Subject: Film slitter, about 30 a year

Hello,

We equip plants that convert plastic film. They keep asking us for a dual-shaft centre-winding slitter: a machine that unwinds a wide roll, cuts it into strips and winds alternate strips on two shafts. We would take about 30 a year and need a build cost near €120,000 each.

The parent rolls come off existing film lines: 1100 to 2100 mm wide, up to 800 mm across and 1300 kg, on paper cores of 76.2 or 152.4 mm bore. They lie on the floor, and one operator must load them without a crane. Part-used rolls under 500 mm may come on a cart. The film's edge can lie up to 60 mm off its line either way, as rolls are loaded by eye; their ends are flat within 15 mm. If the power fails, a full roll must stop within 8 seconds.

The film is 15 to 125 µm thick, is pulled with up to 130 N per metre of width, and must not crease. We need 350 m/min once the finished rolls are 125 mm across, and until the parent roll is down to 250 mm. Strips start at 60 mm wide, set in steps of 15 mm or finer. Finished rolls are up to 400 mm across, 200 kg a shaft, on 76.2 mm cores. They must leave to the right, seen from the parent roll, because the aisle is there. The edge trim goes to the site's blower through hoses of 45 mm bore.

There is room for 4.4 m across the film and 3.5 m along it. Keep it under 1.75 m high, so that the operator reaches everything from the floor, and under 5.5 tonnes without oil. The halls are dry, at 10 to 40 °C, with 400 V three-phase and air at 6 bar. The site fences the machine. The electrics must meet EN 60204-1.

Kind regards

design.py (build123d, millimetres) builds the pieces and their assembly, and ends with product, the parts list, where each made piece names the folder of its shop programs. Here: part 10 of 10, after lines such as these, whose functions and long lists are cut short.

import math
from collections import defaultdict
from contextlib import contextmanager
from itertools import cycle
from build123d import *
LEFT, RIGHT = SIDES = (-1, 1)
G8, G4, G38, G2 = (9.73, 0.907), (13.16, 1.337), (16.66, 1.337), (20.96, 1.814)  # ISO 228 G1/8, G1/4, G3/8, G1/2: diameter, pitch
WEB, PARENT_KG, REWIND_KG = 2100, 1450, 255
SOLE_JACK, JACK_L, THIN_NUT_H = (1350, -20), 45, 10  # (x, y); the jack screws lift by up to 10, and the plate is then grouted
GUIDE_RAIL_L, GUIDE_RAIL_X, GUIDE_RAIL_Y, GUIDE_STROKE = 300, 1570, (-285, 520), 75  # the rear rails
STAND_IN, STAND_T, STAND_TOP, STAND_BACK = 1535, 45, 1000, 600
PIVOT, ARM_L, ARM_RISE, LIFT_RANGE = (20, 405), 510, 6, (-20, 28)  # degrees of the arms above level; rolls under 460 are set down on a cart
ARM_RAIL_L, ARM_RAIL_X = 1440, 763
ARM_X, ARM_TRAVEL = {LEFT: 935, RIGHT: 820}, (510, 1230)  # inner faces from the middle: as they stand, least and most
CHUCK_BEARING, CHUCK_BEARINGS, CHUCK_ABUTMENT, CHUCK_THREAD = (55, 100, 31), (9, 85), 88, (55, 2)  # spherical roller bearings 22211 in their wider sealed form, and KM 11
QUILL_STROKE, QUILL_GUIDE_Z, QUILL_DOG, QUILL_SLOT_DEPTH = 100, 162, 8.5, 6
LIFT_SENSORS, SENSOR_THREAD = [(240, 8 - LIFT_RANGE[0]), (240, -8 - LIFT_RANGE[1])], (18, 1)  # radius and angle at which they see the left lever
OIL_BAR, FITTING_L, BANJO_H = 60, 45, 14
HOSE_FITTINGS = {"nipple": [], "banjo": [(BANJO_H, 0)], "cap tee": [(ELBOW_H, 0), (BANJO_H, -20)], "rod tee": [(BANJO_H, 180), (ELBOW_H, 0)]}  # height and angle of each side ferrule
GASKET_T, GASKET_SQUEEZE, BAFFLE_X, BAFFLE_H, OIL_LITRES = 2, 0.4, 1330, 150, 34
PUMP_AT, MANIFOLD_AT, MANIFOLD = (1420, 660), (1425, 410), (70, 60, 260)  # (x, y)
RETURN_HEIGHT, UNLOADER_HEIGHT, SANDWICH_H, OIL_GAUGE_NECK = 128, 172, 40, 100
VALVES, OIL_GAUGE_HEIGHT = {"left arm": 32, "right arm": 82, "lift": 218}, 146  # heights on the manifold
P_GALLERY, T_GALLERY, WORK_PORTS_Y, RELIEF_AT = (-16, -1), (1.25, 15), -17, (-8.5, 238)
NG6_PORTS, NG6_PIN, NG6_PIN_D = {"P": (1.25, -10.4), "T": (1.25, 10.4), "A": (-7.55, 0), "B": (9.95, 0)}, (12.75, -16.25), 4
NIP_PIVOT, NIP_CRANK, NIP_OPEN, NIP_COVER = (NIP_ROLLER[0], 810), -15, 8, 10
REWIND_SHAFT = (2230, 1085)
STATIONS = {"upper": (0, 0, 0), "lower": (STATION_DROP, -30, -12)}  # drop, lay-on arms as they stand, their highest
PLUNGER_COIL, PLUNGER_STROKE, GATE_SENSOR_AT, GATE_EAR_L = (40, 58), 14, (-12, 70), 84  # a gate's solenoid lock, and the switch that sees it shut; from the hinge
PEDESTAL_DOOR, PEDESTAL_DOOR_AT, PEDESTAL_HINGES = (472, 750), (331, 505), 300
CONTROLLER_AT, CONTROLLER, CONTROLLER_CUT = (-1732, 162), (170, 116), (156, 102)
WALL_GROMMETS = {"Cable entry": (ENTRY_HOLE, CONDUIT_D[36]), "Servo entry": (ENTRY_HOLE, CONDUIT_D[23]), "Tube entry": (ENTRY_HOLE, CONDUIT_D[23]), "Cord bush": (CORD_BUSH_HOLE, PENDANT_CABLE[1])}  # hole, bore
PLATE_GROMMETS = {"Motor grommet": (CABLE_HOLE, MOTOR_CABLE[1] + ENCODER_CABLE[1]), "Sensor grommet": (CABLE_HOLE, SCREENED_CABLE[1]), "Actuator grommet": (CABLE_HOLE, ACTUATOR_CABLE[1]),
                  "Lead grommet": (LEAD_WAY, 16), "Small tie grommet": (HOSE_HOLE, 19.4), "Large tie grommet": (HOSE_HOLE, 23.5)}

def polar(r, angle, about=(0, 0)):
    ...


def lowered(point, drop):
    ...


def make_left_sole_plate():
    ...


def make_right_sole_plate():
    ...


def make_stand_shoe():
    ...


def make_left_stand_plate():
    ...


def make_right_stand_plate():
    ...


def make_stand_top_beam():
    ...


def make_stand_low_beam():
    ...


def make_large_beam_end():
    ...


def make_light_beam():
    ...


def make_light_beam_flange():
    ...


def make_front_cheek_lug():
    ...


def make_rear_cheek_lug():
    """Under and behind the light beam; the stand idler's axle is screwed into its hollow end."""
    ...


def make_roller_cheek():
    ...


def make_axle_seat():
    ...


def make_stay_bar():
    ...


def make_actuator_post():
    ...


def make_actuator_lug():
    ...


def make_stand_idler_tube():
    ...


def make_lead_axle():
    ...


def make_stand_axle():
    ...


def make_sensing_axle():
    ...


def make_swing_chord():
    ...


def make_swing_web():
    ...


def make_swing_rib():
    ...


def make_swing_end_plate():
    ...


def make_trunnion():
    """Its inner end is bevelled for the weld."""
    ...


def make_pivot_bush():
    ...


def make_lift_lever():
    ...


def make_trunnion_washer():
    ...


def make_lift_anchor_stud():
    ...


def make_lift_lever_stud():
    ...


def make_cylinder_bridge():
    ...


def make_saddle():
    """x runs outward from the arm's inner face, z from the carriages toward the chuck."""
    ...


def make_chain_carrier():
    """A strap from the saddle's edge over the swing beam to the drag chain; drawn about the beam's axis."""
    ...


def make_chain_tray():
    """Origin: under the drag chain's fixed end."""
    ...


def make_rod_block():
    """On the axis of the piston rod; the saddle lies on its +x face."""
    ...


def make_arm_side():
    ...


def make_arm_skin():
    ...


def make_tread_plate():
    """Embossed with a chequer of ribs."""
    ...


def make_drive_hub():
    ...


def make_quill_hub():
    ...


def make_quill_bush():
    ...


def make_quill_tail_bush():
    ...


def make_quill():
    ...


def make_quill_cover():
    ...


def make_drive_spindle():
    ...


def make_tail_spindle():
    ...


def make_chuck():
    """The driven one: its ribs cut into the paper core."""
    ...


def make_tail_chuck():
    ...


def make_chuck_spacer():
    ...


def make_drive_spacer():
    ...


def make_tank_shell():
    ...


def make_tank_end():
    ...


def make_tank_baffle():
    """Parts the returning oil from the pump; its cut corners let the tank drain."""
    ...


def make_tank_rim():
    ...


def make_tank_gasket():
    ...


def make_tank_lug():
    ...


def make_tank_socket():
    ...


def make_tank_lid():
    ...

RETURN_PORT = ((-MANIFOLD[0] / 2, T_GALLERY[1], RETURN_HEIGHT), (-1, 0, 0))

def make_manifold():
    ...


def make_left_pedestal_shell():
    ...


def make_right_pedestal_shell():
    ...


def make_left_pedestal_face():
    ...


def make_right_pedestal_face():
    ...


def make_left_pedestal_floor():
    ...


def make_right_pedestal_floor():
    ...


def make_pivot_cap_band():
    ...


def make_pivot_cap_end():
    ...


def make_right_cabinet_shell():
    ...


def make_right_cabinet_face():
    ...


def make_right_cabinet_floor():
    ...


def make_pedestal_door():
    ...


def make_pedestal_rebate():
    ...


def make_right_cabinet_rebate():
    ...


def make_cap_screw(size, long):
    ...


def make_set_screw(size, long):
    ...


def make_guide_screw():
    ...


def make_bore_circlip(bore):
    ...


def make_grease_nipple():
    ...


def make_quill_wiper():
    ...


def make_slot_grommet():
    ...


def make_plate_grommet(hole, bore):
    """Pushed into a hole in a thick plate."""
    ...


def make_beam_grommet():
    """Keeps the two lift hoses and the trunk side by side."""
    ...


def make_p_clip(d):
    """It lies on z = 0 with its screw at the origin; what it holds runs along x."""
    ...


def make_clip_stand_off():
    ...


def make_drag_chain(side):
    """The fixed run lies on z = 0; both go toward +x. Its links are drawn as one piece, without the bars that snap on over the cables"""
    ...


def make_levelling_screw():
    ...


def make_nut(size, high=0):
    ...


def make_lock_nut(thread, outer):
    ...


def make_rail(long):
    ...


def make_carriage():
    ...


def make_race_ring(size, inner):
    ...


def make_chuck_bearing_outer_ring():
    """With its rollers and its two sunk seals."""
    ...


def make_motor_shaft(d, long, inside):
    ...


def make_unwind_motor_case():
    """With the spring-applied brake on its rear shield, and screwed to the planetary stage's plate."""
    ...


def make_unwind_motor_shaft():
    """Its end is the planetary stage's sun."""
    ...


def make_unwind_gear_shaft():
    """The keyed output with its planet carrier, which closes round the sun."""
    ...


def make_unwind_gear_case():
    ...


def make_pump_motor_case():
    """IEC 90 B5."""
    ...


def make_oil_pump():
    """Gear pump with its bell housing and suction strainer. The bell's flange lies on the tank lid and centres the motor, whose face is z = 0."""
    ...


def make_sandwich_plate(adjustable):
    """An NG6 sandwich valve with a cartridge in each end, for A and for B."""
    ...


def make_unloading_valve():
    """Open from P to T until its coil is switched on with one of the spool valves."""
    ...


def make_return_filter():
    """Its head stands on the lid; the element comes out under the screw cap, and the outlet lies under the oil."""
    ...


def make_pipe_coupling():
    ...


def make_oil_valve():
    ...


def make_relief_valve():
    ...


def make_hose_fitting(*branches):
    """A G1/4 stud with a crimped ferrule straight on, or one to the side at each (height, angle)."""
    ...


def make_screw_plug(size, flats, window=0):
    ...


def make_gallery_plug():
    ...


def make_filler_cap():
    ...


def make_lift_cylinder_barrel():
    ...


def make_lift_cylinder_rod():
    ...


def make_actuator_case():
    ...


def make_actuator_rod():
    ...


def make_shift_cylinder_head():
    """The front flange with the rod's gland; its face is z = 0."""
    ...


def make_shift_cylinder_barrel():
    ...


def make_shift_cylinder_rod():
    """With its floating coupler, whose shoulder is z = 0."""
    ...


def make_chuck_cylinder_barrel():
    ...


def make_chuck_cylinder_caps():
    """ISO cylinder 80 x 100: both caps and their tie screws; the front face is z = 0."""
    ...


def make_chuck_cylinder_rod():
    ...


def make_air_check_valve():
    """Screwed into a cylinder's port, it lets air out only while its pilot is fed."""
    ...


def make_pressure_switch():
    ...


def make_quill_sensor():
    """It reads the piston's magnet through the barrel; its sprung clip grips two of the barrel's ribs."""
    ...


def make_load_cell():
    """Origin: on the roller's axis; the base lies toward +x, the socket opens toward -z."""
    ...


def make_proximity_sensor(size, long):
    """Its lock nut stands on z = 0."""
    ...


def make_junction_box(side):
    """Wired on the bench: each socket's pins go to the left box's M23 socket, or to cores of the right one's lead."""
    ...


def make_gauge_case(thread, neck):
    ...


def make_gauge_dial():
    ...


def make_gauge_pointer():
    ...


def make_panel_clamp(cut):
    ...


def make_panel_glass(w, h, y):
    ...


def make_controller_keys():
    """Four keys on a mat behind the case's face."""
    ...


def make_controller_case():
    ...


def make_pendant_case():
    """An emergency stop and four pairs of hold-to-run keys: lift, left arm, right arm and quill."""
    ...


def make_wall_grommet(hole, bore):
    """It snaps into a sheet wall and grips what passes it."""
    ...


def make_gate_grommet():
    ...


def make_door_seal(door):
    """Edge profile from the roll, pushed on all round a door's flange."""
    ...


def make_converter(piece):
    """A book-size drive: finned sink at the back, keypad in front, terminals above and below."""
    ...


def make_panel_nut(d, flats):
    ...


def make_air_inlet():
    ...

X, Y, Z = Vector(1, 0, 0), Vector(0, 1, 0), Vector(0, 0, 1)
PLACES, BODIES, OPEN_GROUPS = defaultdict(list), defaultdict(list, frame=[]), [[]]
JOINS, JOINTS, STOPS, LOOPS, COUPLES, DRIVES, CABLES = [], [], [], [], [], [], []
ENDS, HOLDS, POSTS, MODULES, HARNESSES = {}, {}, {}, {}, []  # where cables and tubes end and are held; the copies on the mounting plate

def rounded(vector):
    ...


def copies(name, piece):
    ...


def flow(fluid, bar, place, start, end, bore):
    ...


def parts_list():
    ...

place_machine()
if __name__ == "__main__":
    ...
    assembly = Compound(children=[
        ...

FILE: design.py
        *copies("Inverter", make_converter("Inverter")),  # Inverter
        *copies("Screw M6x10", make_cap_screw(6, 10)),  # Screw M6x10
        *copies("Screw M6x60", make_cap_screw(6, 60)),  # Screw M6x60
        *copies("Right cabinet shell", make_right_cabinet_shell()),  # Right cabinet shell
        *copies("Right cabinet floor", make_right_cabinet_floor()),  # Right cabinet floor
        *copies("Right cabinet face", make_right_cabinet_face()),  # Right cabinet face
        *copies("Right cabinet rebate", make_right_cabinet_rebate()),  # Right cabinet rebate
        *copies("Tube entry", make_wall_grommet(*WALL_GROMMETS["Tube entry"])),  # Tube entry
        *copies("Air inlet", make_air_inlet()),  # Air inlet
        *copies("Air inlet nut", make_panel_nut(22, 27)),  # Air inlet nut
        *copies("Gate grommet", make_gate_grommet()),  # Gate grommet
        *copies("Left sole plate", make_left_sole_plate()),  # Left sole plate
        *copies("Levelling nut", make_nut(20, THIN_NUT_H)),  # Levelling nut
        *copies("Levelling screw", make_levelling_screw()),  # Levelling screw
        *copies("Set screw M20x25", make_set_screw(20, 25)),  # Set screw M20x25
        *copies("Guide rail", make_rail(GUIDE_RAIL_L)),  # Guide rail
        *copies("Screw M8x35", make_cap_screw(8, 35)),  # Screw M8x35
        *copies("Guide carriage", make_carriage()),  # Guide carriage
        *copies("Right sole plate", make_right_sole_plate()),  # Right sole plate
        *copies("Left stand plate", make_left_stand_plate()),  # Left stand plate
        *copies("Pivot bush", make_pivot_bush()),  # Pivot bush
        *copies("Lift anchor stud", make_lift_anchor_stud()),  # Lift anchor stud
        *copies("Slot grommet", make_slot_grommet()),  # Slot grommet
        *copies("Beam grommet", make_beam_grommet()),  # Beam grommet
        *copies("Actuator grommet", make_plate_grommet(*PLATE_GROMMETS["Actuator grommet"])),  # Actuator grommet
        *copies("Grease nipple", make_grease_nipple()),  # Grease nipple
        *copies("Lift sensor", make_proximity_sensor(SENSOR_THREAD, STAND_T)),  # Lift sensor
        *copies("Stand shoe", make_stand_shoe()),  # Stand shoe
        *copies("Screw M10x30", make_cap_screw(10, 30)),  # Screw M10x30
        *copies("Stand top beam", make_stand_top_beam()),  # Stand top beam
        *copies("Large beam end", make_large_beam_end()),  # Large beam end
        *copies("Front cheek lug", make_front_cheek_lug()),  # Front cheek lug
        *copies("Stand low beam", make_stand_low_beam()),  # Stand low beam
        *copies("Actuator lug", make_actuator_lug()),  # Actuator lug
        *copies("Light beam", make_light_beam()),  # Light beam
        *copies("Light beam flange", make_light_beam_flange()),  # Light beam flange
        *copies("Rear cheek lug", make_rear_cheek_lug()),  # Rear cheek lug
        *copies("Stand idler tube", make_stand_idler_tube()),  # Stand idler tube
        *copies("Stand axle", make_stand_axle()),  # Stand axle
        *copies("Swing chord", make_swing_chord()),  # Swing chord
        *copies("Swing web", make_swing_web()),  # Swing web
        *copies("Swing rib", make_swing_rib()),  # Swing rib
        *copies("Swing end plate", make_swing_end_plate()),  # Swing end plate
        *copies("Trunnion", make_trunnion()),  # Trunnion
        *copies("Chain tray", make_chain_tray()),  # Chain tray
        *copies("Left drag chain", make_drag_chain(LEFT)),  # Left drag chain
        *copies("Right drag chain", make_drag_chain(RIGHT)),  # Right drag chain
        *copies("Screw M4x6", make_cap_screw(4, 6)),  # Screw M4x6
        *copies("P-clip 12", make_p_clip(12)),  # P-clip 12
        *copies("Cylinder bridge", make_cylinder_bridge()),  # Cylinder bridge
        *copies("Shift cylinder head", make_shift_cylinder_head()),  # Shift cylinder head
        *copies("Shift cylinder barrel", make_shift_cylinder_barrel()),  # Shift cylinder barrel
        *copies("Shift cylinder rod", make_shift_cylinder_rod()),  # Shift cylinder rod
        *copies("Hose nipple", make_hose_fitting(*HOSE_FITTINGS["nipple"])),  # Hose nipple
        *copies("Hose banjo", make_hose_fitting(*HOSE_FITTINGS["banjo"])),  # Hose banjo
        *copies("Screw M8x60", make_cap_screw(8, 60)),  # Screw M8x60
        *copies("Rod block", make_rod_block()),  # Rod block
        *copies("Screw M10x60", make_cap_screw(10, 60)),  # Screw M10x60
        *copies("Arm rail", make_rail(ARM_RAIL_L)),  # Arm rail
        *copies("Arm carriage", make_carriage()),  # Arm carriage
        *copies("Screw M8x30", make_cap_screw(8, 30)),  # Screw M8x30
        *copies("Right stand plate", make_right_stand_plate()),  # Right stand plate
        *copies("Screw M12x50", make_cap_screw(12, 50)),  # Screw M12x50
        *copies("Screw M16x60", make_cap_screw(16, 60)),  # Screw M16x60
        *copies("Actuator post", make_actuator_post()),  # Actuator post
        *copies("Screw M10x110", make_cap_screw(10, 110)),  # Screw M10x110
        *copies("Actuator case", make_actuator_case()),  # Actuator case
        *copies("Actuator rod", make_actuator_rod()),  # Actuator rod
        *copies("Lead axle", make_lead_axle()),  # Lead axle
        *copies("Axle seat", make_axle_seat()),  # Axle seat
        *copies("Roller cheek", make_roller_cheek()),  # Roller cheek
        *copies("Stay bar", make_stay_bar()),  # Stay bar
        *copies("Tank shell", make_tank_shell()),  # Tank shell
        *copies("Tank baffle", make_tank_baffle()),  # Tank baffle
        *copies("Tank end", make_tank_end()),  # Tank end
        *copies("Tank rim", make_tank_rim()),  # Tank rim
        *copies("Tank lug", make_tank_lug()),  # Tank lug
        *copies("Tank socket", make_tank_socket()),  # Tank socket
        *copies("Sight glass", make_screw_plug(G2, 27, 16)),  # Sight glass
        *copies("Drain plug", make_screw_plug(G2, 27)),  # Drain plug
        *copies("Tank gasket", make_tank_gasket()),  # Tank gasket
        *copies("Tank lid", make_tank_lid()),  # Tank lid
        *copies("Manifold", make_manifold()),  # Manifold
        *copies("Screw M8x20", make_cap_screw(8, 20)),  # Screw M8x20
        *copies("Gallery plug", make_gallery_plug()),  # Gallery plug
        *copies("Relief valve", make_relief_valve()),  # Relief valve
        *copies("Unloading valve", make_unloading_valve()),  # Unloading valve
        *copies("Oil pump", make_oil_pump()),  # Oil pump
        *copies("Pump motor case", make_pump_motor_case()),  # Pump motor case
        *copies("Pump motor shaft", make_motor_shaft(24, 50, 170)),  # Pump motor shaft
        *copies("Screw M10x35", make_cap_screw(10, 35)),  # Screw M10x35
        *copies("Screw M6x16", make_cap_screw(6, 16)),  # Screw M6x16
        *copies("Filler cap", make_filler_cap()),  # Filler cap
        *copies("Return filter", make_return_filter()),  # Return filter
        *copies("Pipe coupling", make_pipe_coupling()),  # Pipe coupling
        *copies("Pilot check plate", make_sandwich_plate(False)),  # Pilot check plate
        *copies("Throttle plate", make_sandwich_plate(True)),  # Throttle plate
        *copies("Oil valve", make_oil_valve()),  # Oil valve
        *copies("Valve screw M5x130", make_cap_screw(5, 130)),  # Valve screw M5x130
        *copies("Valve screw M5x90", make_cap_screw(5, 90)),  # Valve screw M5x90
        *copies("Oil gauge case", make_gauge_case(G4[0], OIL_GAUGE_NECK)),  # Oil gauge case
        *copies("Oil gauge dial", make_gauge_dial()),  # Oil gauge dial
        *copies("Oil gauge pointer", make_gauge_pointer()),  # Oil gauge pointer
        *copies("Sensing axle", make_sensing_axle()),  # Sensing axle
        *copies("Load cell", make_load_cell()),  # Load cell
        *copies("Lift lever", make_lift_lever()),  # Lift lever
        *copies("Lift lever stud", make_lift_lever_stud()),  # Lift lever stud
        *copies("Trunnion washer", make_trunnion_washer()),  # Trunnion washer
        *copies("Lift cylinder barrel", make_lift_cylinder_barrel()),  # Lift cylinder barrel
        *copies("Lift cylinder rod", make_lift_cylinder_rod()),  # Lift cylinder rod
        *copies("Left junction box", make_junction_box(LEFT)),  # Left junction box
        *copies("Right junction box", make_junction_box(RIGHT)),  # Right junction box
        *copies("Saddle", make_saddle()),  # Saddle
        *copies("Arm side", make_arm_side()),  # Arm side
        *copies("Arm skin", make_arm_skin()),  # Arm skin
        *copies("Drive hub", make_drive_hub()),  # Drive hub
        *copies("Tread plate", make_tread_plate()),  # Tread plate
        *copies("Chain carrier", make_chain_carrier()),  # Chain carrier
        *copies("Clip stand-off", make_clip_stand_off()),  # Clip stand-off
        *copies("P-clip 19", make_p_clip(19)),  # P-clip 19
        *copies("Chuck bearing inner ring", make_race_ring(CHUCK_BEARING, True)),  # Chuck bearing inner ring
        *copies("Chuck bearing outer ring", make_chuck_bearing_outer_ring()),  # Chuck bearing outer ring
        *copies("Bore circlip 100", make_bore_circlip(100)),  # Bore circlip 100
        *copies("Drive spindle", make_drive_spindle()),  # Drive spindle
        *copies("Drive spacer", make_drive_spacer()),  # Drive spacer
        *copies("Lock nut KM11", make_lock_nut(55, 75)),  # Lock nut KM11
        *copies("Chuck", make_chuck()),  # Chuck
        *copies("Screw M10x40", make_cap_screw(10, 40)),  # Screw M10x40
        *copies("Unwind gear case", make_unwind_gear_case()),  # Unwind gear case
        *copies("Unwind gear shaft", make_unwind_gear_shaft()),  # Unwind gear shaft
        *copies("Unwind motor case", make_unwind_motor_case()),  # Unwind motor case
        *copies("Unwind motor shaft", make_unwind_motor_shaft()),  # Unwind motor shaft
        *copies("Screw M12x35", make_cap_screw(12, 35)),  # Screw M12x35
        *copies("Left pedestal shell", make_left_pedestal_shell()),  # Left pedestal shell
        *copies("Left pedestal floor", make_left_pedestal_floor()),  # Left pedestal floor
        *copies("Left pedestal face", make_left_pedestal_face()),  # Left pedestal face
        *copies("Pedestal rebate", make_pedestal_rebate()),  # Pedestal rebate
        *copies("Pivot cap band", make_pivot_cap_band()),  # Pivot cap band
        *copies("Pivot cap end", make_pivot_cap_end()),  # Pivot cap end
        *copies("Pedestal door", make_pedestal_door()),  # Pedestal door
        *copies("Pedestal seal", make_door_seal(PEDESTAL_DOOR)),  # Pedestal seal
        *copies("Guide controller case", make_controller_case()),  # Guide controller case
        *copies("Guide controller display", make_panel_glass(70, 42, 14)),  # Guide controller display
        *copies("Guide controller keys", make_controller_keys()),  # Guide controller keys
        *copies("Guide controller clamp", make_panel_clamp(CONTROLLER_CUT)),  # Guide controller clamp
        *copies("Screw M6x45", make_cap_screw(6, 45)),  # Screw M6x45
        *copies("Hose cap tee", make_hose_fitting(*HOSE_FITTINGS["cap tee"])),  # Hose cap tee
        *copies("Hose rod tee", make_hose_fitting(*HOSE_FITTINGS["rod tee"])),  # Hose rod tee
        *copies("Quill hub", make_quill_hub()),  # Quill hub
        *copies("P-clip 16", make_p_clip(16)),  # P-clip 16
        *copies("Quill tail bush", make_quill_tail_bush()),  # Quill tail bush
        *copies("Quill bush", make_quill_bush()),  # Quill bush
        *copies("Quill wiper", make_quill_wiper()),  # Quill wiper
        *copies("Quill", make_quill()),  # Quill
        *copies("Tail spindle", make_tail_spindle()),  # Tail spindle
        *copies("Chuck spacer", make_chuck_spacer()),  # Chuck spacer
        *copies("Tail chuck", make_tail_chuck()),  # Tail chuck
        *copies("Guide screw", make_guide_screw()),  # Guide screw
        *copies("Chuck cylinder caps", make_chuck_cylinder_caps()),  # Chuck cylinder caps
        *copies("Chuck cylinder barrel", make_chuck_cylinder_barrel()),  # Chuck cylinder barrel
        *copies("Chuck cylinder rod", make_chuck_cylinder_rod()),  # Chuck cylinder rod
        *copies("Rod nut", make_nut(20, THIN_NUT_H)),  # Rod nut
        *copies("Quill cover", make_quill_cover()),  # Quill cover
        *copies("Quill sensor", make_quill_sensor()),  # Quill sensor
        *copies("Air check valve", make_air_check_valve()),  # Air check valve
        *copies("Pressure switch", make_pressure_switch()),  # Pressure switch
        *copies("Right pedestal shell", make_right_pedestal_shell()),  # Right pedestal shell
        *copies("Right pedestal floor", make_right_pedestal_floor()),  # Right pedestal floor
        *copies("Right pedestal face", make_right_pedestal_face()),  # Right pedestal face
        *copies("Cord bush", make_wall_grommet(*WALL_GROMMETS["Cord bush"])),  # Cord bush
        *copies("Pendant case", make_pendant_case()),  # Pendant case
    ])

    # The web: from the roll's underside up over the lead roller and the stand idler, under the low idler on its load cells, through the edge sensor, over the pull roller,
    # under the loop idler, over the grooved shaft. There the strips part: the lower ones go down round the lower pivot idler, the upper ones under the parting idler
    # and up round the upper pivot idler; then over an arm idler and under a lay-on roller onto their cores. The rewind side is open, for the roll cart.
    RUNNING = ["unwind", "tail chuck", "pull roller", "upper rewind", "lower rewind", "upper centre", "lower centre", "lead roller", "stand idler",
               "upper pivot idler", "upper arm idler", "lower arm idler", "oil pump"]
    RUNNING_BACK = ["low idler", "nip roller", "loop idler", "parting idler", "lower pivot idler", "upper lay-on roller", "lower lay-on roller", "tension roller"]
    CHUCK_AT, CHUCKS = polar(ARM_L, 180 - ARM_RISE, PIVOT), {LEFT: "Chuck-1", RIGHT: "Tail chuck-1"}
    SHAFTS = {f"Rewind shaft-{k}": lowered(REWIND_SHAFT, drop) for k, (drop, *_) in enumerate(STATIONS.values(), 1)}
    product = {
        "name": "Dual-shaft centre-winding slitter",
        "yearly": 30,
        "pieces": parts_list(),
        "bodies": BODIES, "joins": JOINS, "joints": JOINTS, "stops": STOPS, "loops": LOOPS, "couples": COUPLES, "drives": DRIVES,
        "stands": False,
        "mounted": ["Left sole plate-1", "Right sole plate-1", *(f"Machine mount-{k + 1}" for k in range(len(PLACES["Machine mount"])))],
        # Supplies
        # 400 V three-phase with N and PE, 40 A, through the mains gland and the mains terminals to the main switch and the main breaker. From it, by the comb busbar:
        #   three C20 breakers, servo drives: unwind (with its brake) and both rewinds, 4.4 kW and 11 A each, by a screened power cable and an encoder cable each;
        #   one C20 breaker, inverter: main motor, 5.5 kW, 11 A, likewise. The four drives share their DC link;
        #   motor breaker, contactor: pump motor, 1.5 kW, 3.5 A, by the stand's trunk and through its rear beam;
        #   C6 breaker, 230 V: two roof fans, 0.4 A, and the power supply.
        #   Cabinet, frame and stand each have a wire of 10 mm2 to the earth bar.
        # 24 V, 20 A, from the power supply's five fused outputs:
        #   logic, 2 A: logic controller, tension amplifier, touch screen; sensors and buttons, 2 A;
        #   safety, 4 A: safety relay, pump contactor, both gates' locks (0.5 A each), the unwind's brake (1 A);
        #   valves, 6 A: valve island, six spool coils and the unloading valve (1.25 A each, two at a time); guide, 6 A: guide controller and its actuator (5 A).
        #   The cabinets' buttons and door switches, the gates, the nip switch, the edge sensor and the island go to the terminal row, both load cells straight to the amplifier.
        #   A multicore in the trunk leads from the row to each junction box:
        #   left box: guide controller with the edge sensor's signal, desk buttons, two lift sensors, door switch;
        #   right box: oil valves, quill sensor with the pressure switch, pendant, door switch.
        # Four emergency stops in series and five door switches work the safety relay: it drops the pump contactor at once, and after the drives' ramp their torque; the unwind's brake then falls in.
        #   Each gate's switch and the contacts of its lock lie in both channels to the drives: these have torque only with both gates shut and both pins home.
        #   The locks' coils are fed through the relay's delayed break contact, so a gate opens only after the ramp, with the shafts at rest.
        #   With the nip open, the nip switch holds the line to the threading crawl of 5 m/min, while the selector is held.
        #   Lift and line run only while the pressure switch is made and the quill stays within 3 of where it clamped, short of its stroke's end;
        #   with a roll clamped, the arms and the quill are let go only with the line stopped and after lowering.
        # Air, 6 bar, from the coupling on the right cabinet: air set, valve island; lay-on frames, quill, bladders, and the nip by its hand valve.
        # Oil, 60 bar, 11.4 l/min, from the pack on the stand: lift and both arms; at rest it flows back freely through the unloading valve and the return filter.
        "harnesses": HARNESSES,
        "cables": CABLES,  # the steel return pipe
        "order": OPEN_GROUPS[0],
        "show": [{"move": {"lift": -7, "left arm": 208, "right arm": 383, "nip": NIP_OPEN}, "seconds": 1},
                 {"move": {"quill": 60}, "seconds": 0.5},
                 {"move": {"lift": 20, "nip": 0, "upper lay-on": -30}, "seconds": 1},
                 {"move": {"edge guide": 50, **{name: 720 for name in RUNNING}, **{name: -720 for name in RUNNING_BACK}}, "seconds": 2.5, "steady": True},
                 {"move": {"upper lay-on": 0, "lower lay-on": 18, "upper gate lock": PLUNGER_STROKE, "lower gate lock": PLUNGER_STROKE}, "seconds": 0.7},
                 {"move": {"upper gate": 90, "lower gate": 90}, "seconds": 0.8}],
        "tools": [*({"on": chuck, "at": rounded((side * (ARM_X[side] - 110), *CHUCK_AT)), "payload_kg": PARENT_KG / 2} for side, chuck in CHUCKS.items()),
                  *({"on": shaft, "at": [0, *at], "payload_kg": REWIND_KG} for shaft, at in SHAFTS.items())],
        "fills": [{"in": "Tank shell-1", "of": "mineral oil", "litres": OIL_LITRES}],

        "spec": {
            "size": [3890, 3120, 1540],
            "grams": 4200000,
            "volts": 400, "watts": 21000,
            "work": [{"drive": "quill", "by": "fluid", "out": "quill", "travel": QUILL_STROKE, "newtons": 2700, "rated": 3000},
                     {"drive": "edge guide", "by": "motor", "out": "edge guide", "travel": 2 * GUIDE_STROKE, "newtons": 1000, "rated": 3000}],
            "loads": [*({"on": chuck, "newtons": 5 * PARENT_KG, "way": [0, 0, -1]} for chuck in CHUCKS.values()),
                      *({"on": shaft, "newtons": 10 * REWIND_KG, "way": [0, 0, -1]} for shaft in SHAFTS), {"in": "Manifold-1", "bar": OIL_BAR}],
            "flows": [flow("mineral oil", bar, PLACES["Manifold"][0], start, (NG6_PORTS[name][0], 2 - MANIFOLD[1] / 2, VALVES["lift"] + NG6_PORTS[name][1]), 5)
                      for name, start, bar in (("P", (*P_GALLERY, 2), OIL_BAR), ("T", Vector(RETURN_PORT[0]) + X * 2, 2))],
            "mates": [["Chuck-1", "core 76.2"], ["Tail chuck-1", "core 76.2"], ["Slip ring-1", "core 76.2"], ["Manifold-1", "NG6 subplate"], ["Oil pump-1", "IEC 90 B5 bell"],
                      ["Drive hub-1", "planetary square 115 mount"], ["Servo plate-1", "servo 180 input"], ["Motor bed-1", "IEC 132S base"], ["Quill cover-1", "ISO mounting 80"], ["Left sole plate-1", "rail bed 35"],
                      ["Stand shoe-1", "flange block 35 table"], ["Tank socket-1", "G1/2 port"]],
        },
    }
